**Kick-off memo: below-knee prosthetic leg with a processor-controlled hydraulic ankle**

Clinics ask us for a complete left leg for active below-knee amputees. On slopes and stairs a fixed ankle throws these users off balance. We need an ankle that resists motion as the step requires and locks for standing. The wearer supplies all the power. Plan for 800 legs a year.

**Loads and motion**
- Wearer up to 125 kg; 187.5 N m at the ankle.
- Ankle travel of at least 8° toe-up and 17° toe-down.
- The ankle must hold the full moment at any angle, also without power.
- Resistance must change within 50 ms.
- Structural strength to ISO 10328.

**Size and mass**
- Complete leg, with socket and knee sleeve: 3.0 kg at most.
- The foot is 280 mm long and goes into an ordinary shoe.
- Above the foot, the ankle must pass under trousers: at most 75 mm wide and 110 mm front to back.
- Foot and ankle, up to the tip of their upper connector: at most 230 mm, so that people with long stumps can use them.
- The reference wearer's stump ends 358 mm above the sole. Each wearer's stump is measured.

**Interfaces**
- Clinics use the 30 mm modular system. Its male connector is a four-sided pyramid, 16 mm across the tip and 12 mm high, with flats undercut by 14°, on a dome of 25 mm radius. Its female connector holds this with four M8 screws. Tubes are 30 mm outside.
- The fitter must be able to tilt the leg by at least 6° each way at both ends of the tube, and to set toe-out.
- Charging is by USB-C, with plug bodies up to 12.35 x 6.5 mm.

**Use**
- 24 hours on a charge, of which 16 are worn and 8 of those walking.
- Outdoors, in rain and splashes, from -10 to 50 °C. Swimming is excluded.
- It must survive a drop from 1 m.

Processes and suppliers are open.

## Design

## What the ankle has to hold

The wearer weighs 125 × 9.81 = 1,226 N. The full 187.5 N m needs a lever of 187.5 / 1,226 = 153 mm, so it comes with the weight on the toes. With the weight on the heel, about 80 mm behind the ankle, the moment reverses to about 98 N m. The damper therefore works both ways, and must hold at every angle with a flat battery.

## The main choices

| Choice | Taken | Alternative | Why it loses |
|---|---|---|---|
| Damper position | slanted at 45° | upright under the pyramid | its shaft would end at 52 + 130.5 = 182.5 mm, above the deck's underside at 172. The ankle grows by over 10 mm, out of 23 mm to spare |
| Valve position | on the piston, inside the barrel | block beside the barrel | barrel and yoke arms are 0.4 mm apart |
| Valve drive | voice coil against a spring | small geared motor | it stays where power fails, perhaps open |
| Standing lock | the shut valve | cross pin | it locks only where there are holes, and the ankle must hold at any angle |
| Foot springs | stainless spring steel | carbon laminate | lighter, but needs lay-up and curing. Steel is cut, rolled and milled, and its taper is easily changed, but it costs the mass target |

## A short lever and high pressure

The rod pivots 32 mm ahead of the ankle, and 115 mm separates the damper's pivots. A 30 mm bore with 12 mm shafts on both sides leaves 594 mm² of piston.

| Ankle | Lever | Force at 187.5 N m | Pressure |
|---|---|---|---|
| 10° toe-up | 25.6 mm | 7.3 kN | 123 bar |
| 0° | 22.6 mm | 8.3 kN | 140 bar |
| 20° toe-down | 15.7 mm | 12.0 kN | 202 bar |

I rate the oil circuit at 207 bar. The barrel is 36.4 mm outside, so its wall is 3.2 mm and sees 20.7 × (18.2² + 15²) / (18.2² − 15²) = 108 MPa. Strokes of 4.2 and 6.7 mm end the range inside the cylinder.

Equal shafts keep the oil volume constant over the stroke. Warming still changes it, so a sprung piston floats in the hollow rod. It can take in 44.2 mm² × 14.5 mm = 0.64 cm³ and give out 0.53 cm³. Each chamber reaches it through a check valve that load shuts.

## A valve that falls shut

A bronze spool slides 3 mm in a stainless sleeve and uncovers four pairs of orifices, from 0.4 to 1.2 mm. The spring pushes it shut with 0.4 N, and with 0.73 N when wide open. The coil gives 4 N/A: 1.2 N continuously at 0.3 A and 1.7 N at peak. Holding the valve wide open takes 0.73 / 4 = 0.18 A. I estimate 15 ms for the stroke. A Hall sensor reads the spool's position.

## Pivots inside a narrow frame

The yoke's two 5 mm arms straddle foot and damper. A 10 mm shaft clamps them on a hardened journal, which closes the frame. At 12.0 kN the fabric-lined bushes carry:

- ankle: 12,000 / (14 × 32) = 27 MPa
- rod eye: 12,000 / (14 × 25) = 34 MPa
- damper head: 12,000 / (15 × 16) = 50 MPa

Their lining bears 140 MPa.

## Springs in a shoe-sized foot

The main leaf carries about 175 N m at the mount's nose. There it is about 54 mm wide and 5.9 mm thick: 175,000 / (54 × 5.9² / 6) = 560 MPa. It tapers to 3 mm at the toes. A second leaf, joined only at the toes, levers on a rubber bumper at heel strike. The two weigh about 0.63 kg.

## From stump to ankle

The 30 mm tube has a 2 mm wall. 187.5 N m gives 187,500 / 1,155 mm³ = 162 MPa. It is 85 mm long for the reference wearer and is cut for each. A pyramid at each end allows at least 6° of tilt, and a pinch clamp sets toe-out. The socket is printed to each wearer's measurements, so it needs no mould.

## Pieces and how they are made

| Pieces | Material | Process, and what it asks |
|---|---|---|
| Yoke, foot mount | aluminium 7075-T6 | milled; pockets open to the cutter, rounded corners |
| Cylinder, gland, receiver, tube clamp, anchor | aluminium 7075-T6 | turned, then milled or drilled; all but the anchor anodised |
| Piston rod, valve housing, top shaft, pyramids, pivot pins | stainless 420; the ankle shaft 316, as it carries the encoder's magnet | turned; running faces hardened and ground |
| Valve sleeve; spool | stainless 316; phosphor bronze | turned and ground as a pair; neither is magnetic |
| Bobbin | phenolic laminate | turned, drilled |
| Foot springs | stainless spring steel 301 | laser cut, rolled, milled to taper, shot peened |
| Housing halves, sensor cups | PC-ABS | injection moulded; 1.2° draft |
| Foot shell, toe caps, key, heel bumper, port plug | rubbers, silicone | moulded; undercuts must strip |
| Socket | PETG | printed upright, lacquered |

Bushes, seals, magnets, coil, check valves, battery, knee sleeve and standard screws are bought.

## Power and moving wires

Use averages 0.15 W, so 24 hours take 3.6 Wh. A 3.7 V, 1 Ah pouch cell holds 3.7 Wh. It sits with the main board on the yoke's front edges. The USB-C socket is in the rear wall just under the roof, and the power key is in the roof.

Strain gauges on both arms, an angle encoder and an inertial sensor tell the controller the phase of the step. The sensor lead runs down the outer arm in braid, is tied there, and crosses the ankle in a slack loop. The coil's wires leave the oil through a sealed feedthrough in the hollow top shaft.

## Order of assembly and service

1. Build coil, spool and lid, and close the valve.
2. Screw the valve to the rod. Fit barrel and gland, evacuate, fill, then add compensator spring and rod eye.
3. Pin the damper to the foot mount. Slide the yoke over, draw up the ankle shaft and fit the trunnion screws.
4. Add the angle encoder, battery and main board; the other boards are already on their pieces. Pot the two sensor boards, and close the housing with four screws.
5. Bolt on the springs, then pull on sock and shell.
6. Join tube and socket, and align.

The four housing screws give access to the battery and the three boards inside. The two sensor boards are potted in the foot, under the shell, which strips off the springs.

## Verdict on each target

| Target | Verdict |
|---|---|
| 187.5 N m at any angle, unpowered | missed by creep; at most 202 bar of the rated 207, but fatigue is to be tested |
| Travel 8° / 17° | met: 10° / 20° |
| Change within 50 ms | to be tested; 15 ms estimated |
| ISO 10328, 125 kg | missed as drawn: the yoke's head bores reach their fatigue limit with the loosest bush. To be tested with thicker walls and laminate springs |
| 3.0 kg | missed: I budgeted 2.7 kg, but with steel springs and a solid socket I estimate 3.1 to 3.3 kg. The springs must be carbon laminate (density 1.6, steel 7.9). As stiff at 1.5 times the thickness (60 GPa, steel 193), they weigh 0.63 × 1.5 × 1.6 / 7.9 = 0.19 kg and leave 2.7 to 2.9 kg, to be weighed with the thicker yoke and larger cell |
| 280 mm foot, ordinary shoe | length met to within 1 mm: about 194 mm ahead of the tube's axis + 85 mm behind it = 279 mm. The fit is to be tried in shoes of that size |
| Ankle 75 × 110 mm | met: about 65 × 98 mm |
| 230 mm height | met: 207 mm, and about 212 mm with laminate springs, as leaves of 5.9 and 4.9 mm under the ankle grow by half |
| Stump end at 358 mm | met, by tube length: the end pad's hollow lies at 328 + 6 + 38 − 14 = 358 mm |
| Modular connectors, 6° tilt, toe-out | met: 7° toward a flat of the pyramid, about 6.3° toward a corner. At full tilt the 14 mm screws run in 3.6 mm further and would lose that much thread, so four of 18 mm must come with each leg; the parts list lacks them yet |
| USB-C plug | met: 13 × 7.2 mm opening |
| 24 hours | missed: 3% in hand when new, of which 2% is kept for the lock at the standing angle, and none for cold or age. A cell that ages to 80% must start at 3.6 / (0.8 × 0.98) = 4.6 Wh, plus what a cold test shows; its room between main board and damper is to be checked |
| Rain, -10 to 50 °C, 1 m drop | to be tested |
| 800 legs a year | not shown: machining and printing hours per leg, and the cost of the moulds, are to be worked out |

Weak spots, and what must change:

- A flat cell or a broken coil lead leaves the ankle locked at its last angle. It is stiff to walk on and, toe-down, can trip the wearer. On the last 2% of charge, 0.02 × 3.7 = 0.07 Wh, the controller therefore shuts the valve as the ankle next passes the standing angle, and keeps it shut until the leg is charged. If the wearer sits that charge out, the ankle still stays where it was. The controller must also buzz early, and the coil leads must be doubled and monitored, each on its own pin: the feedthrough needs two more than its five.
- The locked ankle creeps, by an estimated 0.2° a second at 0° under full moment. At 20° toe-down, higher pressure and a shorter lever make that 0.2 × (22.6 / 15.7)² = 0.4°, and warm, thinner oil makes it more. The spool needs a longer overlap, to be worked out with its stroke. This slows the creep but cannot end it, so the clinics must say how much they accept.
- The main leaf peaks at an estimated 630 to 700 MPa where its toe split ends. Its wet fatigue life is unproven. A break means a fall, so the laminate leaf must pass a wet fatigue test. Glass plies must part its carbon from the aluminium mount, which would corrode.
- The yoke's head bores come close to their fatigue limit, and reach it with the loosest bush. They need thicker walls, to be sized for that bush; the housing may grow.
- The housing is open below, so the leg must not be immersed.
- No printed socket may be worn before its type has passed the strength test.

Still open, as the model that follows has none of these changes:

- Hold up wearer trials and release: springs, yoke walls, coil leads, buzzer and 18 mm screws, then the leaf's wet fatigue test, the socket's strength test and the ISO 10328 test with all of them in place.
- Hold up release only: spool and its creep limit, cell, the table's other tests, and the hours and mould costs for 800 legs a year.

design.py (build123d, millimetres) builds the pieces and their assembly, and ends with product, the parts list, where each made piece names the folder of its shop programs. Its other words: bodies: what moves as one, the first standing still; joins: how the copies of a body hold; joints: a tree, each at 0 in the pose drawn; after: joints that move first; holds_by: the pair that keeps a setting, or hand, or load; lifts_off: kept on by its weight, or free to be pulled out; stops: copies that meet at the end of a range; loops: pins that close a linkage; springs: their two ends; order: each copy with the way it comes from, and how far; show: about six seconds of the product at work; in_place: wound, tied or threaded where it sits; limbs: a latch, tab or flap that bends as part of its piece; carries: the load of its use; yearly: how many are made in a year; spec: the ratings, loads, sizes and flows of such a product; turn: leaves its place by turning; drives: what moves each axis; harnesses: wires and cables with their ends, holds and runs, cut to length. Part 1 of 4:

FILE: design.py
"""Left below-knee prosthesis with a processor-controlled hydraulic ankle. The toes point to -x, the tube stands on the z axis."""

import functools
import math

from build123d import *


# ---------------------------------------------------------------- axes
ANKLE_X, ANKLE_Z = -12, 52
TOE_UP, TOE_DOWN = 10, 20
CRANK, DAMPER_SLOPE, DAMPER_LENGTH = 32, 45, 115  # rod pivot ahead of the ankle, and from there to the upper pivot
STROKE_IN, STROKE_OUT = 4.2, 6.7  # the piston meets an end of the cylinder at each end of the ankle's range
ROD_PIVOT = (ANKLE_X - CRANK, ANKLE_Z)
TOP_PIVOT = (ROD_PIVOT[0] + DAMPER_LENGTH * math.cos(math.radians(DAMPER_SLOPE)), ANKLE_Z + DAMPER_LENGTH * math.sin(math.radians(DAMPER_SLOPE)))
LOWER_DOME_Z, UPPER_DOME_Z, ALIGNMENT = 173, 342, 7  # centres of the two alignment joints, and their tilt
WEARER_KG, OIL_BAR = 125, 207

# ---------------------------------------------------------------- sleeve and socket
# Girths: height, front x, rear x, half width, rise of the front over the middle, rise of the sides, x of the seams.
SLEEVE_GIRTHS = [(416, -59, 64, 58, -14, 0, -3), (440, -62, 63, 61, -8, 3, -7), (470, -65, 62, 62, 1, 10, -10),
                 (500, -66, 62, 62, 8, 19, -12), (520, -68, 64, 61, 11, 25, -12), (536, -71, 62, 59, 14, 28, -11),
                 (548, -63, 51, 56, 15, 29, -8), (558, -51, 48, 51, 13, 27, -5), (572, -46, 50, 48, 9, 21, -1),
                 (592, -49, 62, 47, 5, 13, 3), (622, -57, 81, 48, 5, 6, 9), (660, -62, 101, 50, 5, 2, 18),
                 (698, -63, 120, 54, 7, 0, 27), (727, -61, 128, 58, 9, 0, 35)]
SLEEVE_WALL, SLEEVE_SQUEEZE = 3, 0.4
BINDING_H, BINDING_PROUD, HEM_H, HEM_PROUD, SEAM_W, SEAM_PROUD = 11, 1, 12, 0.4, 3, 0.8
SOCKET_Z, SOCKET_WALL, BRIM_WALL, GLUE_GAP = 328, 5, 3.5, 0.3
SOCKET_BOWL = [(SOCKET_Z, -23, 23, 23, 0, 0), (336, -32, 32, 32, 0, 0), (347, -40, 40, 40, 0, 0), (363, -48, 47, 47, -1, 0), (386, -53, 54, 52, -6, 0)]
BRIM_Z = 536  # the girth that the socket ends at, under the sleeve's bulge
# The anchor is a pronged cup: (diameter, height) up its outside and down its inside
ANCHOR_LIFT, ANCHOR_FLOOR, ANCHOR_H, PRONG_GAP = 6, 7, 38, 12
ANCHOR_OUTSIDE, ANCHOR_INSIDE = [(42, 0), (62, 13), (76, ANCHOR_H)], [(72, ANCHOR_H), (57, 14), (41, ANCHOR_FLOOR)]
PAD_RIM, PAD_DISH = 4, 14
AIR_VALVE_AT, AIR_VALVE_TILT, AIR_VALVE_D, AIR_VALVE_HEAD = (0, 50.5, 384), 10, 10, 18

# ---------------------------------------------------------------- foot shell, size 28
# Contours from the sole up: z at the toes and at the heel, heel x, depth of the toe clefts, x of the five toes,
# then y of the inner side and of the outer side at the five stations.
SHELL_STATIONS, SIDE_LENGTH = (0.06, 0.27, 0.52, 0.76, 0.93), 2.6  # the side's length in widths of the forefoot
TOE_EDGES = (0, 0.28, 0.51, 0.69, 0.85, 1)  # across the forefoot, from the big toe
SHELL_CONTOURS = [
    (0, 0, 70, 4, -177, -180, -176, -165, -149, 38, 35, 15, 22, 18, -37, -44, -31, -26, -19),
    (1, 3, 80, 10, -190, -192, -189, -180, -164, 48, 43, 27, 30, 25, -47, -55, -40, -34, -26),
    (8, 14, 85, 13, -194, -195, -193, -184, -168, 52, 48, 35, 34, 27, -51, -58, -44, -37, -29),
    (19, 25, 85, 14, -194, -193, -190, -180, -164, 52, 49, 38, 35, 28, -50, -55, -43, -37, -29),
    (23, 33, 84, 20, -191, -180, -173, -163, -149, 50, 48, 39, 36, 27, -46, -51, -42, -37, -28),
    (26, 40, 83, 9, -162, -156, -150, -138, -121, 46, 47, 39, 36, 26, -42, -46, -41, -36, -26),
    (31, 47, 82, 0, -130, -132, -126, -115, -101, 42, 45, 39, 35, 25, -38, -43, -40, -36, -24),
    (46, 58, 82, 0, -81, -87, -86, -82, -74, 32, 38, 39, 34, 24, -30, -38, -39, -35, -24),
    (73, 71, 79, 0, -37, -44, -44, -42, -38, 25, 36, 38, 33, 22, -26, -37, -38.5, -33, -22)]
# The room inside, likewise
ROOM_CONTOURS = [
    (2, 2, 70, 0, -176, -176, -172, -161, -149, 39, 35, 15.5, 22, 17.5, -38, -44.5, -31, -26, -18.5),
    (4, 8, 80, 0, -180, -180, -176, -165, -155, 48.5, 41.5, 29, 30.5, 24.5, -48.5, -54.5, -40, -34.5, -25.5),
    (11, 16, 80, 0, -180, -178, -177, -163, -155, 49.5, 44, 32.5, 31.5, 25, -49.5, -53.5, -39, -34.5, -26.5),
    (17, 20, 82, 0, -179, -174, -173, -159, -152, 49, 45, 34, 32, 27, -49, -52, -41, -34.5, -28.5),
    (20, 25, 83, 0, -175, -167, -163, -151, -144, 48.5, 44.5, 35, 33, 25, -48.5, -50.5, -38.5, -35.5, -26),
    (23.5, 36, 81, 0, -162, -152, -146, -133, -122, 48, 42.5, 36.5, 33.5, 24.5, -43.5, -46, -38.5, -34, -25),
    (28, 46, 79.5, 0, -132, -132, -128, -115, -98, 42.5, 44, 36.5, 33.5, 23, -38, -41.5, -38.5, -34, -22.5),
    (45, 57, 79, 0, -80, -86, -84, -80, -69, 30, 36.5, 36.5, 31.5, 22, -29, -35.5, -36, -32.5, -22),
    (66, 68, 78, 0, -45, -52, -52, -49, -44, 26, 35, 36.5, 32, 21.5, -26.5, -36.5, -37.5, -32, -21),
    (73, 71, 74, 0, -33, -38, -38, -37, -34, 21, 31, 33, 28, 18, -22, -32.5, -34, -28, -18)]
SOLE_PADS, SOLE_PAD_R = [(-141, 44, 42), (58, 24, 30)], 10  # under ball and heel: x, length, width
DRAINS, DRAIN_D = [(-95, 6), (25, 6)], 5  # through the sole
TOE_RIB_T, TOE_RIB_Z, TOE_RIB_END = 5, 14, -140  # the rib that the toe caps stand against
LEDGE_REACH, LEDGE_T, LEDGE_SLOPE = 9, 3, 15  # the heel spring's end lies in a pocket, under a ledge that slopes to lead it in
# The sock round the springs
SOCK_CONTOURS = [
    (5, 10.7, 76, 0, -157, -165, -165, -161, -153, 29, 31, 21, 26, 23, -30, -34, -28, -27, -23),
    (12, 16, 79, 0, -158, -165, -165, -161, -153, 30, 34, 26, 28, 23, -31, -37, -32, -29, -23),
    (19.5, 20, 79, 0, -157, -164, -164, -159, -151, 30, 36, 30, 30, 24, -31, -40, -36, -32, -25),
    (20, 27, 79, 0, -150, -156, -155, -149, -140, 31, 36, 31, 31, 23, -32, -41, -36, -32, -24),
    (21, 36, 79, 0, -141, -146, -144, -137, -127, 31, 36, 32, 31, 22, -32, -41, -36, -32, -23),
    (25, 45, 78, 0, -119, -124, -121, -113, -102, 31, 36, 33, 31, 21, -31, -37, -36, -32, -21),
    (44.5, 57, 77, 0, -79, -85, -83, -79, -69, 29.5, 35, 35, 30, 20, -28, -35, -35.5, -31.5, -20),
    (65.5, 68, 76, 0, -45, -52, -52, -49, -44, 26, 34, 35, 30, 20, -26, -36, -37, -31, -20),
    (73, 71, 74, 0, -33, -38, -38, -37, -34, 21, 31, 33, 28, 18, -22, -32.5, -34, -28, -18)]
COLLAR_CROWN, COLLAR_BEAD, SOCK_T = 1.5, 1, 0.5

# ---------------------------------------------------------------- ankle housing
# Plans: z, front x, then x and half width of the front corner, the side crease and the rear corner, rear x.
HOUSING_PLANS = [(70, -23, -13, 26, 13, 29, 26, 27, 36), (92, -30, -19, 26, 10, 31, 38, 27, 48),
                 (110, -32, -22, 26, 8, 32, 48, 28, 60), (125, -33, -24, 26, 8, 32, 50.5, 29.5, 64),
                 (148, -34, -24, 26, 9, 31, 46.5, 29, 61), (168, -34, -24, 26, 13, 29, 40, 27, 54),
                 (187, -31, -22, 26, 18, 27, 34, 25, 45)]
HOUSING_TOP, HOUSING_WALL, HOUSING_EDGE, HOUSING_FACET, DRAFT = 184, 2, 2.5, (5.5, 3.5), 1.2
LAP, LAP_PLAY = 1.2, 0.1  # the inner half's tongue lies under the outer half's rim
HOUSING_SKIRT = [(-45, 104), (-21, 76), (-8, 74), (3, 81), (14, 91), (26, 101), (38, 108), (75, 123)]  # x, z
CROSS_SCREWS = [(22, 165), (55.5, 135), (-24, 110), (-25.5, 173)]  # x, z; from the inner side, the first through the yoke
BOSS_MEET_Y, BOSS_D, BOSS_PILOT, WELL_D, WELL_BORE, WELL_FLOOR, BOSS_DRAFT = -8, 4.6, 1.7, 7, 4.5, 2, 0.6
DAMPER_ARCH_D = 28
ROOF_COLLAR = [(48, HOUSING_TOP - 1), (45, HOUSING_TOP + 0.8), (42, HOUSING_TOP + 1)]  # round the pyramid: diameter, z
OVAL_X, OVAL_Z, OVAL_H, OVAL_RADII = -34.7, 158, 15, (10, 40)  # the low oval boss on the front: its crest, half its height, and its radii across and along
KEY_X, KEY_L, KEY_Y, KEY_Z, KEY_RIDGE = 32, 14, (-27, -15), (180, 186), 3
KEY_FRAME, KEY_MOAT, KEY_WEB_Z, KEY_HINGE_Y = 1, 1.2, 183, -21.5
PORT_W, PORT_H, PORT_CORNER, PORT_Z, PORT_X = 13, 7.2, 1, 178.45, 44  # passes the USB-C plug's 12.35 x 6.5 body, on the socket's axis
PORT_WALL_X, PORT_WALL_LEAN, USB_NOSE = 49.3, 24, (46.6, 9.8, 4)  # x, width, height
PLUG_SQUEEZE, PLUG_BEAD, PLUG_DEPTH, PLUG_FLANGE, PLUG_FIN = 0.15, 0.5, 3.6, (17, 20, 1.4), (1.5, 10, 5)
TETHER_Z, TETHER_D, TETHER_BARB, TETHER_TRAVEL, TETHER_X = 169.5, 2, 3.4, 16, 50.6

# ---------------------------------------------------------------- pyramids, receivers, tube: the 30 mm modular standard
DOME_R, DOME_TOP, PYRAMID_H, PYRAMID_AF, PYRAMID_TIP_D, PYRAMID_NECK_D, PYRAMID_FLAT_H, UNDERCUT = 25, 22, 12, 16, 19.5, 15, 9, 14
PYRAMID_BLEND, NECK_BLEND = 3.1, 2.5
MOUTH = 18  # from the dome's centre to the receiver's rim
RECEIVER_H, RECEIVER_RIM_D, RECEIVER_D, RECEIVER_NECK_D, CLAMP_D = 50, 36, 42, 34, 36
THROAT_D, CHAMBER_D, CHAMBER_Z, TUBE_SEAT, BULGE = 22, 27, 15, 24, (12, 18)
THROAT_Z = math.sqrt(DOME_R ** 2 - THROAT_D ** 2 / 4) - MOUTH
TUBE_D, TUBE_WALL, TUBE_BORE = 30, 2, 30.05
TUBE_Z = LOWER_DOME_Z + MOUTH + TUBE_SEAT
TUBE_L = UPPER_DOME_Z - MOUTH - TUBE_SEAT - TUBE_Z
ALIGN_D, ALIGN_PITCH, ALIGN_L, ALIGN_LONG_L, ALIGN_BACK_OFF = 8, 1.25, 14, 16, 1260
LUG_X, LUG_Z, LUG_H, LUG_REACH, LUG_SEAT, LUG_WELL_D = -19.5, 41.5, 13, 25.5, 5, 9.5
LUG_OUTLINE = [(0, 0, CLAMP_D / 2), (3.2 - LUG_REACH, 3, 3), (3.2 - LUG_REACH, -3, 3)]
SLIT_W, SLIT_SAW_D, SLIT_SAW_AT = 1.6, 63, (-36, 50)
BASE_D, SPIGOT_D, SPIGOT_H, PYRAMID_POCKET_D, PYRAMID_POCKET_Z, PYRAMID_SCREWS = 43, 16, 2.5, 13, 15, 19
ROOF_GROOVE = (41.1, 8.8, 2)  # root diameter, start, width
SOCKET_FLANGE_D, SOCKET_FLANGE_H, SOCKET_STUB_D = 44, 1.5, 38

# ---------------------------------------------------------------- yoke
YOKE_GAP, YOKE_W, YOKE_HUB_W, YOKE_CORNER, PYRAMID_CLEAR_D = 37.2, 47.2, 53.2, 4.2, 6.6
YOKE_TOP, YOKE_DECK, YOKE_SHELF, YOKE_STEP_X, YOKE_FRONT, YOKE_NOSE, YOKE_REAR = 181, 172, 175, 21.5, -16, -21, 38
HUB_R, TOP_BOSS_R, TOP_HUB_R, LEAD_IN = 12.5, 14, 11, 0.4
# Outlines run counter-clockwise round circles: x, z, radius; a negative radius is a hollow corner.
YOKE_HAUNCH = [(46.5, 84.5, -20), (43, 121, 10)]  # leads the damper's thrust round the head bush, below the housing's rear screw
YOKE_OUTLINE = [(ANKLE_X, ANKLE_Z, HUB_R), *YOKE_HAUNCH, (*TOP_PIVOT, TOP_BOSS_R), (YOKE_REAR - 2, YOKE_TOP - 1, 1), (YOKE_NOSE + 1, YOKE_TOP - 1, 1),
                (YOKE_NOSE + 2, 176, 2), (YOKE_FRONT - 9, 165, -9), (YOKE_FRONT + 30, 112, 30), (-44, 82, -31)]
YOKE_WINDOW = [(0, 104, 6), (13, 135, 6), (10, 152, 6), (-1, 152, 6)]
PORT_WIRE_HOLE = (31, 13.5, 7)  # x, y, diameter
TIE_X, TIE_Z, TIE_PITCH, TIE_HOLE_D = 15, 86, 7, 3  # a cable tie through two holes in the outer arm holds the lead that crosses the ankle
GAUGE_AT, GAUGE = [(-7, 162), (38, 150)], (5, 7, 0.3)  # x, z on both arms: under the pyramid, and over the head pivot
# Bushes: bore, outside, length, flange. Each step at the rated moment presses them with 16 MPa at the ankle, 24 at the eye and 35 at the head,
# which swings by only 6 degrees. Their woven lining bears 140 MPa of reversing load. O-rings seal the two pivots in the open foot.
ANKLE_BUSH, EYE_BUSH, HEAD_BUSH, RUNNING = (14, 16, 17, 22), (14, 16, 25), (15, 17, 9, 23), 0.03
ANKLE_SEAL, EYE_SEAL, JOURNAL_D = (ANKLE_BUSH[3], 1.3), (EYE_BUSH[1], 1.5), ANKLE_BUSH[0] - RUNNING
SHAFT_BORE, SHAFT_D, SHAFT_HEAD_D, SHAFT_HEAD_H, SHAFT_KEY, MAGNET_D, MAGNET_H, MAGNET_SEAT = 10, 9.98, 18, 2.5, 5, 6, 2.5, 1.4
SHAFT_SHANK, SHAFT_L, SHAFT_WASHER, SHAFT_NUT = YOKE_W + 0.2, YOKE_W + 8, (20, 10.5, 2), (16, 5)  # ISO 7089 and ISO 4035, M10 x 1
PIN_D, PIN_BORE, PIN_HEAD_D, PIN_HEAD_H, PIN_GROOVE, PIN_END = EYE_BUSH[0] - RUNNING, 9, 17, 1.5, (13.4, 0.1, 1.1), 2.5
TRUNNION_D, TRUNNION_L, TRUNNION_PILOT_D, TRUNNION_PILOT_L = HEAD_BUSH[0] - RUNNING, 9, 10, 2.5
TRUNNION_THREAD, TRUNNION_STUD, TRUNNION_KEY, KEY_DEPTH = 8, 9.5, 6, 4

# ---------------------------------------------------------------- foot mount and springs
SEAT_SLOPE, AXIS_HEIGHT = 12, 14  # the mount's frame lies on the main spring, under the ankle axis
SEAT = (ANKLE_X + AXIS_HEIGHT * math.sin(math.radians(SEAT_SLOPE)), ANKLE_Z - AXIS_HEIGHT * math.cos(math.radians(SEAT_SLOPE)))
EAR = (-CRANK * math.cos(math.radians(SEAT_SLOPE)), AXIS_HEIGHT + CRANK * math.sin(math.radians(SEAT_SLOPE)))
MOUNT_W, MOUNT_NOSE, MOUNT_TAIL, MOUNT_T, FORK_GAP, FORK_ROOT, FORK_CORNER = 35, -14, 77, 12, 25.6, -13.8, 5.5
EAR_R, EAR_HUB_R, EAR_W, MOUNT_HUB_R = 12, 11, 39, 14.5
NOSE_PAD_L, NOSE_PAD_T, NOSE_REBATE = 14, 2, 1.8
MOUNT_OUTLINE = [(MOUNT_NOSE, NOSE_REBATE + 10, 10), (MOUNT_NOSE + NOSE_PAD_L, NOSE_REBATE - 10, -10), (10, 10, 10), (MOUNT_TAIL - 1, 1, 1),
                 (MOUNT_TAIL - 2, MOUNT_T - 2, 2), (30, MOUNT_T + 20, -20), (0, AXIS_HEIGHT, MOUNT_HUB_R), (*EAR, EAR_R)]
# At the toe-down stop the damper's eye, rod and nose lie in a round-bottomed saddle over the ankle axis; its outline runs along the damper.
SADDLE_SLOPE, SADDLE_W, SADDLE_R = 17, 22, 8
SADDLE_OUTLINE = [(-22, 12.5, 8.5), (-12.6, 12.5, 8.5), (0, 0, -9.2), (12.6, 12.5, 8.5), (18, 12.5, 8.5), (18, 40, 8.5), (-22, 40, 8.5)]
FOOT_BOLT_X, FOOT_BOLT_Y, FOOT_BOLT_L, FOOT_BOLT_HOLE, PLATE_L, PLATE_W, PLATE_T = 68, 9.5, 20, 8.5, 18, 36, 3
TOE_X, HEEL_X, SOLE_Z, TIP_T, MAIN_SPRING_T, MAIN_PLATE_T, TOE_BEND_R = -160, 74, 6.7, 3, 3.8, 6, 50
HEEL_TOE_T, HEEL_TOE_BLEND, HEEL_NECK_T, HEEL_ARCH_T, HEEL_END_T, HEEL_PLATE_T = 3.5, 10, 2.5, 4.9, 3.4, 5
MAIN_TAPER = [(-112, TIP_T), (-72, 4.4), (-54, 5.6), (-27, 5.6), (-12, 5.9), (20, 5.1), (48, MAIN_SPRING_T)]  # along the seat, thickness
HEEL_TAPER = [(5, HEEL_NECK_T), (20, HEEL_NECK_T), (40, 3.4), (72, 4.3)]  # along the instep, thickness
SPLIT_W, MAIN_SPLIT, HEEL_SPRING_SPLITS = 3, -52, (-140, 51)
HEEL_SPRING_BENDS = [(TOE_BEND_R, 6.3, 126.4), (50, -23.3, 20), (40, 17, 0)]  # inner radius, angle, straight after it
HEEL_SCREW_X, HEEL_SCREW_Y, HEEL_SCREW_D, HEEL_SCREW_L, HEEL_SCREW_HEAD, HEEL_SCREW_HOLE = -138.5, 13, 5, 12, 11.2, 5.5
SPRING_HALF, WAIST_HALF, TOE_R = 30, 11, 36
MAIN_PLAN = [(-98, SPRING_HALF, 60), (-11, 27, 200), (MOUNT_TAIL + 1, 17.5, 6)]  # along the seat, half width, corner radius
HEEL_PLAN = [(-120, SPRING_HALF, 10), (-101, WAIST_HALF, -25), (-60, WAIST_HALF, -200), (10, 20, 200), (HEEL_X, 20, 17)]  # x, half width, corner radius
TOE_CAP_L, TOE_CAP_WALL = 12, 1.2
BUMPER_X, BUMPER_L, BUMPER_W = 8, 24, 36

# ---------------------------------------------------------------- damper, measured along its axis from the rod pivot
# 594 mm2 of piston: the rated moment is 140 bar as drawn, and 201 bar at the toe-down stop.
BORE, ROD_BORE, ROD_D = 30, 12.2, 12 - RUNNING
EYE_R, EYE_W, EYE_FLOOR, EYE_SHOULDER, EYE_NECK_D, EYE_TOP, VENT_D = 10.5, 23.2, 10.5, 11, 16, 18.5, 1.5
ROD_THREAD, FINE_PITCH, ROD_NECK_D, ROD_NECK_R, ROD_NOSE = 12, 0.75, 11, 5, 2
ROD_CREST_D = 11.92  # the thread is turned to 6g, under the rod's size: the gland's seals and guide bush go on over it
ROD_FLATS, NECK_FLATS, LID_FLATS, FLAT_RUN_OUT = (10, 19.9, 24), 19, (24, 0.8), 2.6  # for spanners: across, and from and to what height
LOWER_FLOOR, UPPER_FLOOR, FLOOR_FILLET = 56.5, 105, 2
CYLINDER_S, CYLINDER_D, GLAND_THREAD, GLAND_THREAD_L = 43, 36.4, 32, 7
GLAND_FLANGE_D, GLAND_FLANGE_H, GLAND_GROOVE, GLAND_WELL_D, GLAND_WELL = 34, 2, (27.7, 53.3, 2), 20, 48.5  # grooves: root diameter, start, width
NOSE_D, SPANNER_HOLES = 21, (13, 3, 3)  # radius, diameter, depth
# From the oil outward, at both ends: step seal in an ISO 7425-2 groove, guide bush and wiper, each as diameter, start, length
ROD_SEAL, GUIDE, WIPER, GLAND_L = (17, 1.5, 2.2), (14, 5, 10), (18, 15, 3), 18
HEAD_D, HEAD_AF, HEAD_DEPTH, HEAD_TOP, FILL_R, FILL_TURN, FILL_DEPTH = 41, 35, 36.8, UPPER_FLOOR + GLAND_L, 12.5, 45, 7
PISTON_S, PISTON_D, PISTON_H, PISTON_GROOVE = LOWER_FLOOR + STROKE_OUT, 29.8, 7, (25, 2.4, 2.2)
VALVE_S = PISTON_S + PISTON_H  # the valve's pieces are measured from here, with the valve shut
PISTON_HUB_D, PISTON_HUB_H, ROD_FILLET, PISTON_FLOOR, PISTON_PORT_D, PISTON_PORT_Z, CHECK_D, CHECK_L = 18, 6.5, 2, -10.5, 2.2, -9.2, 3, 4
CAVITY_D, CAVITY_FLOOR, SPRING_POCKET_D, VALVE_TAP_DEPTH = 10.3, -9.3, 5.2, 8.1
FEED_R, FEED_TURN, FEED_SLANT, FEED_SINK, FEED_STEP, FEED_D, FEED_L = 11, 45, 25, 0.8, (1.2, 4), 1, 18  # the drilling from the piston's top down to the compensator
VALVE_THREAD, VALVE_STUB, VALVE_NECK_D, VALVE_NECK_H, VALVE_D, VALVE_BORE, VALVE_FLOOR = 11, 7, 22, 4, 29, 25.25, 6.5
VALVE_PILOT_D, LID_PILOT_D, PILOT_L, PILOT_PLAY = 14, 26.5, 1.5, 0.02  # plain pilots centre rod, valve housing and top shaft on each other
LID_THREAD, LID_STUB, LID_T, LID_DISH_D, LID_DISH, TOP_SHAFT_L, WIRE_BORE, FEEDTHROUGH_D, FEEDTHROUGH_H = 26, 6, 3, 21, 3.5, 29.7, 5, 7, 4
VALVE_H, WIRE_SLEEVE = UPPER_FLOOR - STROKE_IN - LID_T - VALVE_S, (WIRE_BORE, 2, 6)
SLEEVE_SEAT, SLEEVE_D, SPOOL_BORE, SPOOL_D, SPOOL_HOLE, SPOOL_END_D, SPOOL_TRAVEL = 8, 7.97, 5, 4.995, 2.6, 4.45, 3
PORT_D, VALVE_PORT_Z, ORIFICES = 2.5, 2, [(0.4, 3), (0.4, 2.65), (0.6, 2.2), (1.2, 1.3)]  # pairs as the spool uncovers them: diameter, height
SLEEVE_GROOVE, SPOOL_GROOVE, SPOOL_BOTTOM, SPOOL_PORT_D = (7.2, 0.4, 3.15), (4.2, 3.6, 3.15), -0.5, 2
RING_MAGNET_D, RING_MAGNET_H, POLE_D, POLE_H = 19, 5, 19, 3
POLE_TOP = VALVE_FLOOR + RING_MAGNET_H + POLE_H
BOBBIN_BORE, COIL_BORE, COIL_D, COIL_Z, BOBBIN_WEB, BOBBIN_VENTS = 19.6, 21.3, 24, (11, 18), (18, 20), (6.7, 4.5, 6)
SLEEVE_TOP, BOBBIN_TOP, BOBBIN_LAND = BOBBIN_WEB[0] - SPOOL_TRAVEL, VALVE_H - LID_STUB, 0.4
SPOOL_TOP, SPOOL_MAGNET, SPOOL_VENT, SENSOR_BODY, FEEDTHROUGH_PINS = 23.2, (3, 1.5), (1.2, 20.8), (1.3, 2.9, 1.1), (1.9, 5)  # the pins' radius and number
GUIDE_PIN, GUIDE_PIN_TURN, GUIDE_PIN_SEAT = (2, 14), 150, 4
VALVE_SPRING = (4.6, 0.3, SPOOL_BOTTOM - PISTON_FLOOR)  # springs: outside, wire, fitted
# Filled at 20 C, the compensator takes in 0.64 cm3, which the oil has grown by at 82 C; the controller warns at 70. It gives out 0.53: 0.31 at -10 C,
# and the rest for what the seals lose between services. Its spring and the air shut in behind it hold 1.6 bar as drawn, and 7 when it is full.
RESERVE_BORE, RESERVE_END, RESERVE_SPRING = 7.5, 54.5, (7, 0.6, 28)
FLOAT_D, FLOAT_H, FLOAT_GROOVE, FLOAT_TAIL_D, FLOAT_TAIL, FLOAT_TAP = 7.44, 4, (5.9, 1.35, 1.3), 5.2, 13.5, 4
FLOAT_TRAVEL = (FLOAT_TAIL - RESERVE_SPRING[2], RESERVE_END - FLOAT_H - EYE_FLOOR - RESERVE_SPRING[2])

# ---------------------------------------------------------------- electronics
BOARD_T, BOARD_HOLE, BOARD_SCREW_L, SPACER_T = 1, 2.2, 5, 0.8
MAIN_BOARD_Z, ARM_MIDDLE = 138.5, (YOKE_GAP + YOKE_W) / 4
# Boards: corners (x0, y0, x1, y1), corner radius, screw holes.
MAIN_BOARD = ((-23.8, -23, 23.8, 23), 2, [(x, y) for x in (-ARM_MIDDLE, ARM_MIDDLE) for y in (-19, 13)])
PORT_BOARD = ((-11, -20, 12, 10), 7, [(-7, -6), (1, -10)])
VALVE_BOARD = ((-12, -23, 12, 8), 2, [(-7.2, 3), (7.2, 3)])
ANGLE_BOARD = ((-16.5, -11.5, 27.5, 6.5), 2.5, [(-13.5, -8.5), (17.5, -8.5)])
INERTIAL_BOARD = ((-13, -9, 13, 13), 2, [(-9.5, 9.5), (9.5, -5.5)])
PORT_BOARD_X, INERTIAL_BOARD_X, ANGLE_SOCKET_Y, INERTIAL_SOCKET_X = 33.5, 45, (1.6, -6.6), 1
ANGLE_SPACER, ANGLE_SCREW_L, ANGLE_TAP_DEPTH = (4, BOARD_HOLE, 9), 16, 5.6  # the encoder stands on the foot mount, and bridges the yoke's outer arm
POT_WALL, POT_FLOOR, POT_PLAY, POT_PLUG_ROOM, POT_DEPTH, POT_SKIN, POT_NOTCH = 1, 1.2, 0.2, 6, 4.6, 0.5, 4.5
CELL, CELL_PLAY, CELL_PAD, CELL_PAD_FITTED = (30, 42, 8), 0.6, (20, 20, 1.5), 1
TRAY_T, TRAY_STAND, TRAY_DRAFT, LEAD_NOTCH_W = 1.2, 2, 2, 6
CELL_Z = TRAY_STAND - CELL_PAD_FITTED - CELL[2]
SWITCH_Y, SWITCH_H, SWITCH_GAP = -16.5, 1.9, 0.45
CELL_VOLTS, COIL_OHMS = 3.7, 8
SOCKET_Y = {"port": 18.9, "battery": 11.3, "gauge": 2.2, "valve": -8.7, "sensors": -18.6}  # along the main board's upper edge
# The nets of each plug, from pin 1
BATTERY_NETS, PORT_NETS, COIL_NETS = ("BAT+", "GND", "NTC"), ("VBUS", "KEY", "GND"), ("COIL_A", "COIL_B", "+3V3", "HALL", "GND")
VALVE_NETS = ("VBAT", "GND", "VALVE_IN1", "VALVE_IN2", "OIL_TEMP", "VALVE_ON", "SPOOL", "+3V3")
SENSOR_NETS, GAUGE_NETS = ("+3V3", "GND", "SDA", "SCL"), ("+3V3", "FRONT_OUTER", "FRONT_INNER", "REAR_OUTER", "REAR_INNER", "GND")


# ================================================================ sketch and feature helpers
UP = (Align.CENTER, Align.CENTER, Align.MIN)


def half_section(points):
    """Half a section through a round piece, from (diameter, z); a third figure is the radius of an arc from the point before."""
    with BuildSketch(Plane.XZ) as sketch:
        with BuildLine():
            for a, b in zip(points, [*points[1:], points[0]]):
                ends = (a[0] / 2, a[1]), (b[0] / 2, b[1])
                RadiusArc(*ends, b[2]) if len(b) > 2 else Line(*ends)
        make_face()
    return sketch.sketch


def outline(circles, plane=Plane.XY):
    """Arcs of the circles (x, y, radius) and the tangents between them."""
    tangents = []
    for (x0, y0, r0), (x1, y1, r1) in zip(circles, [*circles[1:], circles[0]]):
        turn = math.atan2(y1 - y0, x1 - x0) - math.asin((r1 - r0) / math.hypot(x1 - x0, y1 - y0))
        out = Vector(math.sin(turn), -math.cos(turn))
        tangents.append((Vector(x0, y0) + out * r0, Vector(x1, y1) + out * r1))
    with BuildSketch(plane) as sketch:
        with BuildLine():
            for (a, b), (c, _) in zip(tangents, [*tangents[1:], tangents[0]]):
                Line(a, b)
                if (c - b).length > 1e-6:
                    TangentArc(b, c, tangent=b - a)
        make_face()
    return sketch.sketch


def bore(d, z0, z1, at=(0, 0)):
    with Locations((*at, min(z0, z1))):
        Cylinder(d / 2, abs(z1 - z0), align=UP, mode=Mode.SUBTRACT)


def groove(root, start, width, other=60):
    """A groove from its root out to, or in to, the other diameter."""
    revolve(half_section([(root, start), (other, start), (other, start + width), (root, start + width)]), mode=Mode.SUBTRACT)


def hole(at, along, d, depth):
    with Locations(Plane(at, z_dir=along)):
        Cylinder(d / 2, depth, align=UP, mode=Mode.SUBTRACT)


def seat_hole(at, along, d, depth):
    """A reamed or bored hole with a lead-in at its mouth."""
    revolve(Plane(at, z_dir=along) * half_section([(0, 0), (d + 2 * LEAD_IN, 0), (d, LEAD_IN), (d, depth), (0, depth)]), Axis(at, along), mode=Mode.SUBTRACT)


def tapped_hole(at, along, d, pitch, depth):
    """A blind thread, and the core drill's hole and point below it."""
    core, floor = d - pitch, depth + 1.5 * pitch
    section = half_section([(0, 0), (d, 0), (d, depth), (core, depth), (core, floor), (0, floor + 0.3 * core)])
    revolve(Plane(at, z_dir=along) * section, Axis(at, along), mode=Mode.SUBTRACT)


def cross_hole(d, z, turn=90, length=60):
    way = Vector(math.cos(math.radians(turn)), math.sin(math.radians(turn)))
    hole(Vector(0, 0, z) - way * length / 2, way, d, length)


def hex_socket(across, top, depth):
    with BuildSketch(Plane.XY.offset(top)) as key:
        RegularPolygon(across / 2, 6, major_radius=False)
    extrude(key.sketch, -depth, mode=Mode.SUBTRACT)


def flats(across, z0, z1, run_out=0.0):
    """Two flats for a spanner, which face -x and +x."""
    with BuildSketch(Plane.XZ) as cuts:
        with Locations(*((side * across, (z0 + z1) / 2) for side in (-1, 1))):
            Rectangle(across, z1 - z0 + 2 * run_out)
        if run_out:
            fillet(cuts.vertices(), run_out)
    extrude(cuts.sketch, across, both=True, mode=Mode.SUBTRACT)


# ================================================================ sculpted bodies
def row_at(rows, z):
    """The row at height z, on curves that pass through the given rows and never overshoot them."""
    k = max(i for i in range(len(rows) - 1) if i == 0 or rows[i][0] <= z)
    rates = [[(v - u) / (b[0] - a[0]) for u, v in zip(a, b)] for a, b in zip(rows, rows[1:])]
    slopes = [rates[0], *([2 * p * q / (p + q) if p * q > 0 else 0 for p, q in zip(a, b)] for a, b in zip(rates, rates[1:])), rates[-1]]
    h = rows[k + 1][0] - rows[k][0]
    t = (z - rows[k][0]) / h
    return [(1 + 2 * t) * (1 - t) ** 2 * a + t * (1 - t) ** 2 * h * p + t * t * (3 - 2 * t) * b + t * t * (t - 1) * h * q
            for a, b, p, q in zip(rows[k], rows[k + 1], slopes[k], slopes[k + 1])]


def even(rows, z0, z1, count):
    return [row_at(rows, z0 + (z1 - z0) * k / count) for k in range(count + 1)]


def eased(rows, steps=4):
    """Rows on a cubic B-spline that has the given ones as its control points, so that the loft flows."""
    beyond = lambda end, next_to: [2 * u - v for u, v in zip(end, next_to)]
    net, out = [beyond(rows[0], rows[1]), *rows, beyond(rows[-1], rows[-2])], []
    for k in range(len(rows) - 1):
        for t in (i / steps for i in range(steps)):
            weights = ((1 - t) ** 3, 3 * t ** 3 - 6 * t * t + 4, 1 + 3 * t + 3 * t * t - 3 * t ** 3, t ** 3)
            out.append([sum(w * v for w, v in zip(weights, column)) / 6 for column in zip(*net[k:k + 4])])
    return [*out, rows[-1]]


def sewn(lofts, ends):
    """The solid inside lofted skins and flat ends."""
    return Solid(Shell([*(face for wires in lofts for face in Shell.make_loft(wires).faces()), *ends])).fix()


def girth_point(row, turn, inset, lift):
    z, x0, x1, half, tilt, ears = row[:6]
    along = ((x1 - x0) / 2 - inset) * math.cos(turn)
    return Vector((x0 + x1) / 2 + along, (half - inset) * math.sin(turn), z + lift - 2 * tilt * along / (x1 - x0) - ears * math.cos(2 * turn))


def girth(row, inset=0.0, lift=0.0):
    return Wire([Edge.make_spline([girth_point(row, k * math.pi / 8, inset, lift) for k in range(16)], periodic=True, parameters=list(range(17)))])


def seamed_girth(row, inset=0.0, lift=0.0):
    """Back panel, seam, front panel, seam."""
    x0, x1, seam_x = row[1], row[2], row[6]
    seam, gap = math.acos((2 * seam_x - x0 - x1) / (x1 - x0)), SEAM_W / (x1 - x0)
    edges = []
    for start, stop in ((-seam, seam), (seam, 2 * math.pi - seam)):
        panel = [girth_point(row, start + gap + (stop - start - 2 * gap) * k / 10, inset, lift) for k in range(11)]
        bead = [panel[-1], girth_point(row, stop, inset - 2 * SEAM_PROUD, lift), girth_point(row, stop + gap, inset, lift)]
        edges += [Edge.make_spline(panel, parameters=list(range(11))), Edge.make_bezier(*bead)]
    return Wire(edges)


def sleeve_outside():
    """Hem, body and top binding, each as the girths that it is lofted through."""
    bottom, top = SLEEVE_GIRTHS[0], SLEEVE_GIRTHS[-1]
    body = even(SLEEVE_GIRTHS, bottom[0] + HEM_H, top[0] - BINDING_H, 40)
    hem = [seamed_girth(bottom, -HEM_PROUD), seamed_girth(body[0], -HEM_PROUD, -1), seamed_girth(body[0])]
    binding = [seamed_girth(body[-1]), seamed_girth(body[-1], -BINDING_PROUD, 1), seamed_girth(top, -BINDING_PROUD, -1), seamed_girth(top)]
    return [*zip(hem, hem[1:]), [seamed_girth(row) for row in body], *zip(binding, binding[1:])]


def sleeve_inside():
    return [girth(row, SLEEVE_WALL) for row in even(SLEEVE_GIRTHS, SLEEVE_GIRTHS[0][0], SLEEVE_GIRTHS[-1][0], 43)]


def shell_contour(row, lift=0.0, inset=0.0):
    """A smooth outline through heel, sides and toe tips, drawn back in a round cleft between each two toes."""
    (z_toe, z_heel, heel, cleft), toes, inner, outer = row[:4], row[4:9], row[9:14], row[14:]
    side = lambda tip, ys, shift: [(tip + (heel - tip) * s, y + shift) for s, y in zip(SHELL_STATIONS, ys)]
    middles = [(a + b) / 2 for a, b in zip(TOE_EDGES, TOE_EDGES[1:])]
    tips = [(x + 2 * inset, inner[0] + (outer[0] - inner[0]) * m) for x, m in zip(toes, middles)]
    marks = [-SIDE_LENGTH * s - 0.02 for s in (1.05, *SHELL_STATIONS[::-1])]
    plain = Edge.make_spline([(heel - inset, 0), *side(toes[0], inner, -inset)[::-1], *tips, *side(toes[4], outer, inset)], periodic=True,
                             parameters=[*marks, *middles, *(1 - m for m in marks[::-1])]).geom_adaptor()
    flank = [a + (b - a) * k / 2 for a, b in zip(marks, [*marks[1:], 0]) for k in (0, 1)]
    spots = [(t, 0) for t in flank] + [(0, 0)]
    for k, (middle, edge) in enumerate(zip(middles, TOE_EDGES[1:])):
        spots += [(middle + u * (edge - middle), 0 if k + u < 0 or k + u > 4 else cleft * (u * u + u ** 6) / 2) for u in (-0.75, -0.4, 0, 0.4, 0.75, 1)]
    spots += [(1 - t, 0) for t in flank[::-1]]
    points = [Vector(plain.Value(t)) + Vector(back, 0) for t, back in spots[:-1]]
    points = [p + Vector(0, 0, lift + z_heel + (z_toe - z_heel) * (heel - p.X) / (heel - toes[1])) for p in points]
    steps, points = [t - marks[0] for t, _ in spots], [*points, points[0]]
    whole = Edge.make_spline(points[:-1], periodic=True, parameters=steps).geom_adaptor()
    ends = (0, len(flank), len(spots) - len(flank) - 1, len(spots) - 1)  # inner side, toes, outer side
    return Wire([Edge.make_spline(points[a:b + 1], [Vector(whole.DN(steps[k], 1)) for k in (a, b)], parameters=steps[a:b + 1], scale=False)
                 for a, b in zip(ends, ends[1:])])


def shell_skins():
    """The contours of the outside, of the collar's bead and round rim, and of the room."""
    rows = eased(SHELL_CONTOURS)
    outside, room = ([shell_contour(row) for row in some] for some in (rows, eased(ROOM_CONTOURS, 6)))
    root, belly = ([a + (b - a) * part for a, b in zip(rows[-1], rows[-2])] for part in (0.8, 0.4))
    bead = [shell_contour(root), shell_contour(belly, 0, -COLLAR_BEAD), outside[-1]]
    crest = shell_contour([(a + b) / 2 for a, b in zip(SHELL_CONTOURS[-1], ROOM_CONTOURS[-1])], COLLAR_CROWN)
    return [*outside[:-2], bead[0]], bead, [bead[-1], crest, room[-1]], room


def housing_plan(row, inset):
    """Half a plan, on the +y side; the room inside reaches past the parting."""
    z = row[0]
    nose, tail = Vector(row[1] + inset, 0, z), Vector(row[8] - inset * 1.1, 0, z)
    a, b, c = (Vector(row[k] + lean * inset, row[k + 1] - inset, z) for k, lean in ((2, 0.35), (4, 0), (6, -0.25)))
    facet = a - Vector(HOUSING_FACET) * (1 - 0.07 * inset)
    edges = [Edge.make_bezier(nose, Vector(nose.X + 0.5, facet.Y * 0.4, z), Vector(nose.X + 1.6, facet.Y * 0.7, z), facet), Edge.make_line(facet, a),
             Edge.make_bezier(a, (a + b) / 2 + Vector(0, 1, 0), b), Edge.make_bezier(b, (b + c) / 2 + Vector(0, 0.5, 0), c),
             Edge.make_bezier(c, Vector(tail.X - 2.5, c.Y * 0.92, z), Vector(tail.X - 0.6, c.Y * 0.5, z), tail)]
    corners = [tail, tail - Vector(0, 1, 0), nose - Vector(0, 1, 0), nose] if inset else [tail, nose]
    return Wire(edges + [Edge.make_line(p, q) for p, q in zip(corners, corners[1:])])


@functools.cache
def housing_body(inset=0.0):
    """The +y half of the housing as one solid or, with an inset, the room in it."""
    def side_view(y):
        lean = y * math.tan(math.radians(DRAFT))
        skirt = [(x, y, z + lean - inset) for x, z in HOUSING_SKIRT]
        top = HOUSING_TOP - inset - lean
        return Wire.make_polygon([*skirt, (skirt[-1][0], y, top), (skirt[0][0], y, top)])

    with BuildPart() as body:
        add(Solid.make_loft([housing_plan(row, inset) for row in eased(HOUSING_PLANS, 3)]))
        add(Solid.make_loft([side_view(-5), side_view(40)], ruled=True), mode=Mode.INTERSECT)
        if not inset:
            fillet([e for e in body.faces().sort_by(Axis.Z)[-1].edges() if e.center().Y > 1], HOUSING_EDGE)
            revolve(half_section([(0, ROOF_COLLAR[0][1]), *ROOF_COLLAR, (0, ROOF_COLLAR[-1][1])]), revolution_arc=180)
            (across, along), middle = OVAL_RADII, (OVAL_X + OVAL_RADII[0], 0, OVAL_Z)
            ends = 2 * (across - along + math.sqrt(along ** 2 - OVAL_H ** 2))
            oval = half_section([(0, -OVAL_H), (ends, -OVAL_H), (ends, OVAL_H, -along), (0, OVAL_H)])
            revolve(Pos(middle) * oval, Axis(middle, (0, 0, 1)), 180)
    return body.part


# ================================================================ sleeve and socket
def make_sleeve():
    # Drawn as worn: its girth is 28 cm when free and 37 round the socket, a stretch of a third, by which its fabric grips and its gel seals.
    outside, inside = sleeve_outside(), sleeve_inside()
    with BuildPart() as sleeve:
        add(sewn([*outside, inside], [Face(outside[0][0], [inside[0]]), Face(outside[-1][-1], [inside[-1]])]))
    return sleeve.part


AIR_VALVE = Plane(AIR_VALVE_AT, z_dir=(0, math.cos(math.radians(AIR_VALVE_TILT)), -math.sin(math.radians(AIR_VALVE_TILT))))
ANCHOR = Pos(0, 0, SOCKET_Z + ANCHOR_LIFT)
PYRAMID_HOLES = [(x * PYRAMID_SCREWS / 2, y * PYRAMID_SCREWS / 2) for x in (-1, 1) for y in (-1, 1)]


def prong_gaps(inset=0.0):
    root, rim = (d / 2 for d, _ in ANCHOR_OUTSIDE[1:])
    with BuildSketch() as gaps:
        with PolarLocations(rim, 4, 45):
            RectangleRounded(2 * (rim - root - inset), PRONG_GAP - 2 * inset, 4.5 - inset)
    return gaps.sketch


def make_socket():
    # Its girths are one wearer's, and are set anew for each
    under, seat = SLEEVE_WALL - SLEEVE_SQUEEZE, SOCKET_Z + ANCHOR_LIFT - GLUE_GAP / 3
    inset = lambda rows, by: [(z, x0 + by, x1 - by, half - by, tilt, ears) for z, x0, x1, half, tilt, ears, *_ in rows]
    rows = SOCKET_BOWL + inset(SLEEVE_GIRTHS, under)
    cup = inset([(seat + z, -d / 2, d / 2, d / 2, 0, 0) for d, z in ANCHOR_OUTSIDE], -GLUE_GAP)
    outside = [girth(row) for row in even(rows, SOCKET_Z, BRIM_Z, 40)]
    wall = lambda z: BRIM_WALL + (SOCKET_WALL - BRIM_WALL) * ((BRIM_Z - z) / (BRIM_Z - SLEEVE_GIRTHS[0][0])) ** 2
    inside = [girth(row) for row in even([cup[-1], *(inset([row], under + wall(row[0]))[0] for row in SLEEVE_GIRTHS)], cup[-1][0], BRIM_Z, 32)]
    bed, crest = [girth(row) for row in cup], girth(row_at(rows, BRIM_Z), BRIM_WALL / 2, BRIM_WALL / 3)
    with BuildPart() as ribs:  # they stand between the anchor's prongs and take the leg's twist
        revolve(half_section([*((d + 4, z - 1) for d, z in ANCHOR_OUTSIDE[1:]), *((d, z - 1) for d, z in ANCHOR_INSIDE[:2])]))
        extrude(prong_gaps(GLUE_GAP), ANCHOR_H, mode=Mode.INTERSECT)
    with BuildPart() as socket:
        add(sewn([outside, [outside[-1], crest, inside[-1]], inside, *zip(bed, bed[1:])], [Face(outside[0]), Face(bed[0])]))
        add(ANCHOR * Pos(0, 0, GLUE_GAP) * ribs.part)
        bore(SOCKET_STUB_D + 2 * GLUE_GAP, SOCKET_Z - 1, seat + 1)
        hole(AIR_VALVE.origin, -AIR_VALVE.z_dir, AIR_VALVE_D + GLUE_GAP, 3 * SOCKET_WALL)
        hole(AIR_VALVE.origin, AIR_VALVE.z_dir, AIR_VALVE_HEAD + 1, SOCKET_WALL)
    return socket.part


def make_anchor():
    with BuildPart() as anchor:
        revolve(half_section([(0, 0), *ANCHOR_OUTSIDE, *ANCHOR_INSIDE, (0, ANCHOR_FLOOR)]))
        extrude(prong_gaps(), ANCHOR_H, mode=Mode.SUBTRACT)
        for at in PYRAMID_HOLES:
            bore(PYRAMID_CLEAR_D, 0, ANCHOR_FLOOR, at)
    return anchor.part


def make_end_pad():
    (rim, top), (foot, bottom) = ANCHOR_INSIDE[:2]
    with BuildPart() as pad:
        revolve(half_section([(0, bottom), (foot, bottom), (rim, top), (rim - 2 * PAD_RIM, top), (rim / 4, top - PAD_DISH, rim / 2), (0, top - PAD_DISH)]))
    return pad.part


# ================================================================ pyramids, receivers, tube
PYRAMID_TIP, PYRAMID_TAP_DEPTH, BOARD_TAP_DEPTH = DOME_TOP + PYRAMID_H, 8.5, 5
LEAN = math.tan(math.radians(UNDERCUT))


def on_dome(z):
    return 2 * math.sqrt(DOME_R ** 2 - z ** 2), z


def pyramid_flank():
    """What the cutter takes from one side: the undercut flat, and its blend into the dome's top."""
    z = DOME_TOP + PYRAMID_BLEND
    x = PYRAMID_AF / 2 - (PYRAMID_TIP - z) * LEAN + PYRAMID_BLEND / math.cos(math.radians(UNDERCUT))
    return outline([(x, z, PYRAMID_BLEND), (PYRAMID_AF, DOME_TOP, 0), (PYRAMID_AF, PYRAMID_TIP + 2, 0), (PYRAMID_AF / 2 + 2 * LEAN, PYRAMID_TIP + 2, 0)], Plane.XZ)

def pyramid_on(base, face, tapped):
    """Turns base, dome and stem about the dome's centre, cuts the four undercut flats and taps the face. The rated moment is 330 MPa in the blends."""
    revolve(half_section([*base, (*on_dome(DOME_TOP), -DOME_R), (PYRAMID_NECK_D + 2 * NECK_BLEND, DOME_TOP), (PYRAMID_NECK_D, DOME_TOP + NECK_BLEND, NECK_BLEND),
                          (PYRAMID_NECK_D, PYRAMID_TIP - PYRAMID_FLAT_H), (PYRAMID_TIP_D, PYRAMID_TIP), (0, PYRAMID_TIP)]))
    for turn in range(0, 360, 90):
        extrude(pyramid_flank().rotate(Axis.Z, turn), PYRAMID_AF, both=True, mode=Mode.SUBTRACT)
    bore(PYRAMID_POCKET_D, base[0][1], PYRAMID_POCKET_Z)
    for x, y in PYRAMID_HOLES if tapped else ():
        tapped_hole((x, y, face), (0, 0, 1), 6, 1, PYRAMID_TAP_DEPTH)


def make_socket_pyramid(tapped=True):
    # Its stub is drawn against the anchor, metal on metal, so that the socket's floor carries no bending.
    face = UPPER_DOME_Z - SOCKET_Z
    end = face - ANCHOR_LIFT
    with BuildPart() as pyramid:
        pyramid_on([(0, end), (SOCKET_STUB_D - 0.8, end), (SOCKET_STUB_D, end + 0.4), (SOCKET_STUB_D, face), (SOCKET_FLANGE_D, face),
                    (SOCKET_FLANGE_D, face + SOCKET_FLANGE_H), on_dome(face + SOCKET_FLANGE_H)], end, tapped)
    return pyramid.part


def make_ankle_pyramid(tapped=True):
    face, spigot = YOKE_TOP - LOWER_DOME_Z, SPIGOT_D - 0.1
    end = face - SPIGOT_H
    with BuildPart() as pyramid:
        pyramid_on([(0, end), (spigot - 1, end), (spigot, end + 0.5), (spigot, face), (BASE_D, face), (BASE_D, on_dome(BASE_D / 2)[0] / 2)], face, tapped)
        groove(*ROOF_GROOVE)
    return pyramid.part


def screw_seat(turn):
    """Where an alignment screw meets its flat, seen from the dome's centre; z points out along the screw."""
    flat = Pos(PYRAMID_AF / 2 - PYRAMID_FLAT_H / 2 * LEAN, 0, PYRAMID_TIP - PYRAMID_FLAT_H / 2)
    return Rot(0, 0, turn) * flat * Rot(0, 90 + UNDERCUT, 0)


def receiver_with(outside):
    """Turns a receiver, rim at z = 0, with its dome seat and tube bore, and taps the four slanted holes."""
    revolve(half_section([(on_dome(MOUTH)[0], 0, DOME_R), (RECEIVER_RIM_D, 0), *((RECEIVER_D, z) for z in BULGE), *outside,
                          (TUBE_BORE + 1, RECEIVER_H), (TUBE_BORE, RECEIVER_H - 0.5),
                          (TUBE_BORE, TUBE_SEAT), (CHAMBER_D, TUBE_SEAT), (CHAMBER_D, CHAMBER_Z), (THROAT_D, THROAT_Z + 0.5), (THROAT_D, THROAT_Z)]))
    for turn in range(0, 360, 90):
        seat = Plane(Pos(0, 0, -MOUTH) * screw_seat(turn))
        hole(seat.origin, seat.z_dir, ALIGN_D, RECEIVER_D / 2)


def make_receiver():
    with BuildPart() as receiver:
        receiver_with([(RECEIVER_D - 3, 24, -14), (RECEIVER_NECK_D, 35, 28), (RECEIVER_NECK_D, RECEIVER_H - 0.5),
                       (RECEIVER_NECK_D - 1, RECEIVER_H)])
    return receiver.part


def lug_ring():
    low, high, lug_d = LUG_Z - LUG_H / 2, LUG_Z + LUG_H / 2, 2 * LUG_REACH
    return half_section([(CLAMP_D - 2, low), (lug_d - 6, low), (lug_d, low + 3, -3), (lug_d, high - 3), (lug_d - 6, high, -3), (CLAMP_D - 2, high)])


def make_tube_clamp():
    with BuildPart() as lug:
        revolve(lug_ring())
        extrude(outline(LUG_OUTLINE), RECEIVER_H, mode=Mode.INTERSECT)
    with BuildPart() as clamp:
        receiver_with([(RECEIVER_D - 2, 21, -5), (RECEIVER_NECK_D, 25), (RECEIVER_NECK_D, 28), (CLAMP_D, 32),
                       (CLAMP_D, RECEIVER_H - 1), (CLAMP_D - 2, RECEIVER_H)])
        add(lug.part)
        hole((LUG_X, LUG_SEAT, LUG_Z), (0, 1, 0), LUG_WELL_D, CLAMP_D)
        hole((LUG_X, 0, LUG_Z), (0, 1, 0), 5.5, CLAMP_D)
        hole((LUG_X, 0, LUG_Z), (0, -1, 0), 5, CLAMP_D)
        with BuildSketch(Plane.XZ):
            with Locations((SLIT_SAW_AT[0], SLIT_SAW_AT[1] + SLIT_SAW_D / 2)):
                SlotCenterToCenter(SLIT_SAW_D, SLIT_SAW_D, rotation=90)
        extrude(amount=SLIT_W / 2, both=True, mode=Mode.SUBTRACT)
    return clamp.part


def make_tube():
    with BuildPart() as tube:
        Cylinder(TUBE_D / 2, TUBE_L, align=UP)
        chamfer(tube.edges().filter_by(GeomType.CIRCLE), 0.4)
        bore(TUBE_D - 2 * TUBE_WALL, 0, TUBE_L)
    return tube.part


# ================================================================ ankle frame
DAMPER = Pos(ROD_PIVOT[0], 0, ROD_PIVOT[1]) * Rot(0, 90 - DAMPER_SLOPE, 0)
MOUNT = Pos(SEAT[0], 0, SEAT[1]) * Rot(0, -SEAT_SLOPE, 0)
SADDLE = Pos(0, 0, AXIS_HEIGHT) * Rot(0, -SADDLE_SLOPE, 0)
BOSS_HOLES = {-1: 5.2, 1: 8}  # in the outer and the inner arm, for the housing's bosses


def yoke_hub():
    with BuildSketch(Plane.XZ) as hub:
        with Locations(TOP_PIVOT):
            Circle(TOP_HUB_R)
    return hub.sketch


def make_yoke():
    with BuildPart() as yoke:
        extrude(outline(YOKE_OUTLINE, Plane.XZ), YOKE_W / 2, both=True)
        extrude(yoke_hub(), YOKE_HUB_W / 2, both=True)
        extrude(outline(YOKE_WINDOW, Plane.XZ), YOKE_W, both=True, mode=Mode.SUBTRACT)
        with BuildSketch(Plane.YZ):
            with Locations((0, YOKE_DECK / 2)):
                RectangleRounded(YOKE_GAP, YOKE_DECK, YOKE_CORNER)
        extrude(amount=YOKE_DECK, both=True, mode=Mode.SUBTRACT)
        for side in (-1, 1):
            seat_hole((ANKLE_X, side * YOKE_W / 2, ANKLE_Z), (0, -side, 0), SHAFT_BORE, YOKE_W / 2)
            seat_hole((TOP_PIVOT[0], side * YOKE_HUB_W / 2, TOP_PIVOT[1]), (0, -side, 0), HEAD_BUSH[1], YOKE_W / 2)
            hole((CROSS_SCREWS[0][0], 0, CROSS_SCREWS[0][1]), (0, side, 0), BOSS_HOLES[side], YOKE_W)
        with Locations((YOKE_STEP_X, 0, YOKE_SHELF)):
            Box(YOKE_W, 2 * YOKE_W, YOKE_W, align=(Align.MIN, Align.CENTER, Align.MIN), mode=Mode.SUBTRACT)
        seat_hole((0, 0, YOKE_TOP), (0, 0, -1), SPIGOT_D, YOKE_TOP - YOKE_DECK)
        for at in PYRAMID_HOLES:
            bore(PYRAMID_CLEAR_D, YOKE_DECK, YOKE_TOP, at)
        bore(PORT_WIRE_HOLE[2], YOKE_DECK - 3, YOKE_TOP, PORT_WIRE_HOLE[:2])
        for side in (-1, 1):
            hole((TIE_X + side * TIE_PITCH / 2, 0, TIE_Z), (0, -1, 0), TIE_HOLE_D, YOKE_W)
        for x, y in PORT_BOARD[2]:
            bore(2, YOKE_DECK, YOKE_TOP, (PORT_BOARD_X + x, y))
        for y, z in MAIN_BOARD[2]:
            tapped_hole((YOKE_FRONT, y, MAIN_BOARD_Z + z), (1, 0, 0), 2, 0.4, BOARD_TAP_DEPTH)
    return yoke.part


def fork_plan():
    with BuildSketch() as plan:
        with Locations((FORK_ROOT - CRANK, 0)):
            RectangleRounded(2 * CRANK, FORK_GAP, FORK_CORNER)
    return plan.sketch


def ear_hub():
    with BuildSketch(Plane.XZ) as hub:
        with Locations(EAR):
            Circle(EAR_HUB_R)
    return hub.sketch


def make_foot_mount():
    with BuildPart() as saddle:
        extrude(outline(SADDLE_OUTLINE, Plane.XZ), SADDLE_W / 2, both=True)
        fillet(saddle.edges().filter_by(Axis.Y, reverse=True), SADDLE_R)
    with BuildPart() as mount:
        extrude(outline(MOUNT_OUTLINE, Plane.XZ), MOUNT_W / 2, both=True)
        extrude(ear_hub(), EAR_W / 2, both=True)
        extrude(fork_plan(), MOUNT_W, mode=Mode.SUBTRACT)
        add(SADDLE * saddle.part, mode=Mode.SUBTRACT)
        for side in (-1, 1):
            seat_hole((0, side * MOUNT_W / 2, AXIS_HEIGHT), (0, -side, 0), ANKLE_BUSH[1], MOUNT_W / 2)
            seat_hole((EAR[0], side * EAR_W / 2, EAR[1]), (0, -side, 0), EYE_BUSH[0], MOUNT_W / 2)
            bore(8, 0, MOUNT_T, (FOOT_BOLT_X, side * FOOT_BOLT_Y))
        for x, y in INERTIAL_BOARD[2]:
            tapped_hole((INERTIAL_BOARD_X + x, y, MOUNT_T), (0, 0, -1), 2, 0.4, BOARD_TAP_DEPTH)
        for x, z in ANGLE_BOARD[2]:
            tapped_hole((x, -MOUNT_W / 2, AXIS_HEIGHT + z), (0, 1, 0), 2, 0.4, ANGLE_TAP_DEPTH)
    return mount.part


def make_nose_pad():
    # Polyurethane, 95 Shore A: the main spring rocks on it, with 7 MPa at the rated moment, and never on the mount's metal.
    with BuildPart() as pad:
        with BuildSketch():
            RectangleRounded(NOSE_PAD_L, MOUNT_W, 1)
        extrude(amount=NOSE_PAD_T)
    return pad.part


def make_ankle_shaft():
    # Drawn up with 20 N m, its head and nut clamp both arms of the yoke onto the journal, so that the yoke is a closed frame.
    # Its steel is not magnetic, as it carries the encoder's magnet.
    with BuildPart() as shaft:
        revolve(half_section([(0, -SHAFT_L), (SHAFT_BORE - 1.2, -SHAFT_L), (SHAFT_BORE, 0.6 - SHAFT_L), (SHAFT_BORE, -SHAFT_SHANK), (SHAFT_D, -SHAFT_SHANK),
                              (SHAFT_D, -0.5), (SHAFT_D + 1, 0, 0.5), (SHAFT_HEAD_D, 0), (SHAFT_HEAD_D, SHAFT_HEAD_H - 0.5), (SHAFT_HEAD_D - 1, SHAFT_HEAD_H),
                              (0, SHAFT_HEAD_H)]))
        groove(SHAFT_BORE - 1.3, -SHAFT_SHANK - 1.5, 1.5)
        bore(MAGNET_D + 0.1, SHAFT_HEAD_H - MAGNET_SEAT, SHAFT_HEAD_H)
        bore(SHAFT_KEY, -SHAFT_L, KEY_DEPTH + 1 - SHAFT_L)
        hex_socket(SHAFT_KEY + 0.05, KEY_DEPTH - SHAFT_L, KEY_DEPTH)
    return shaft.part
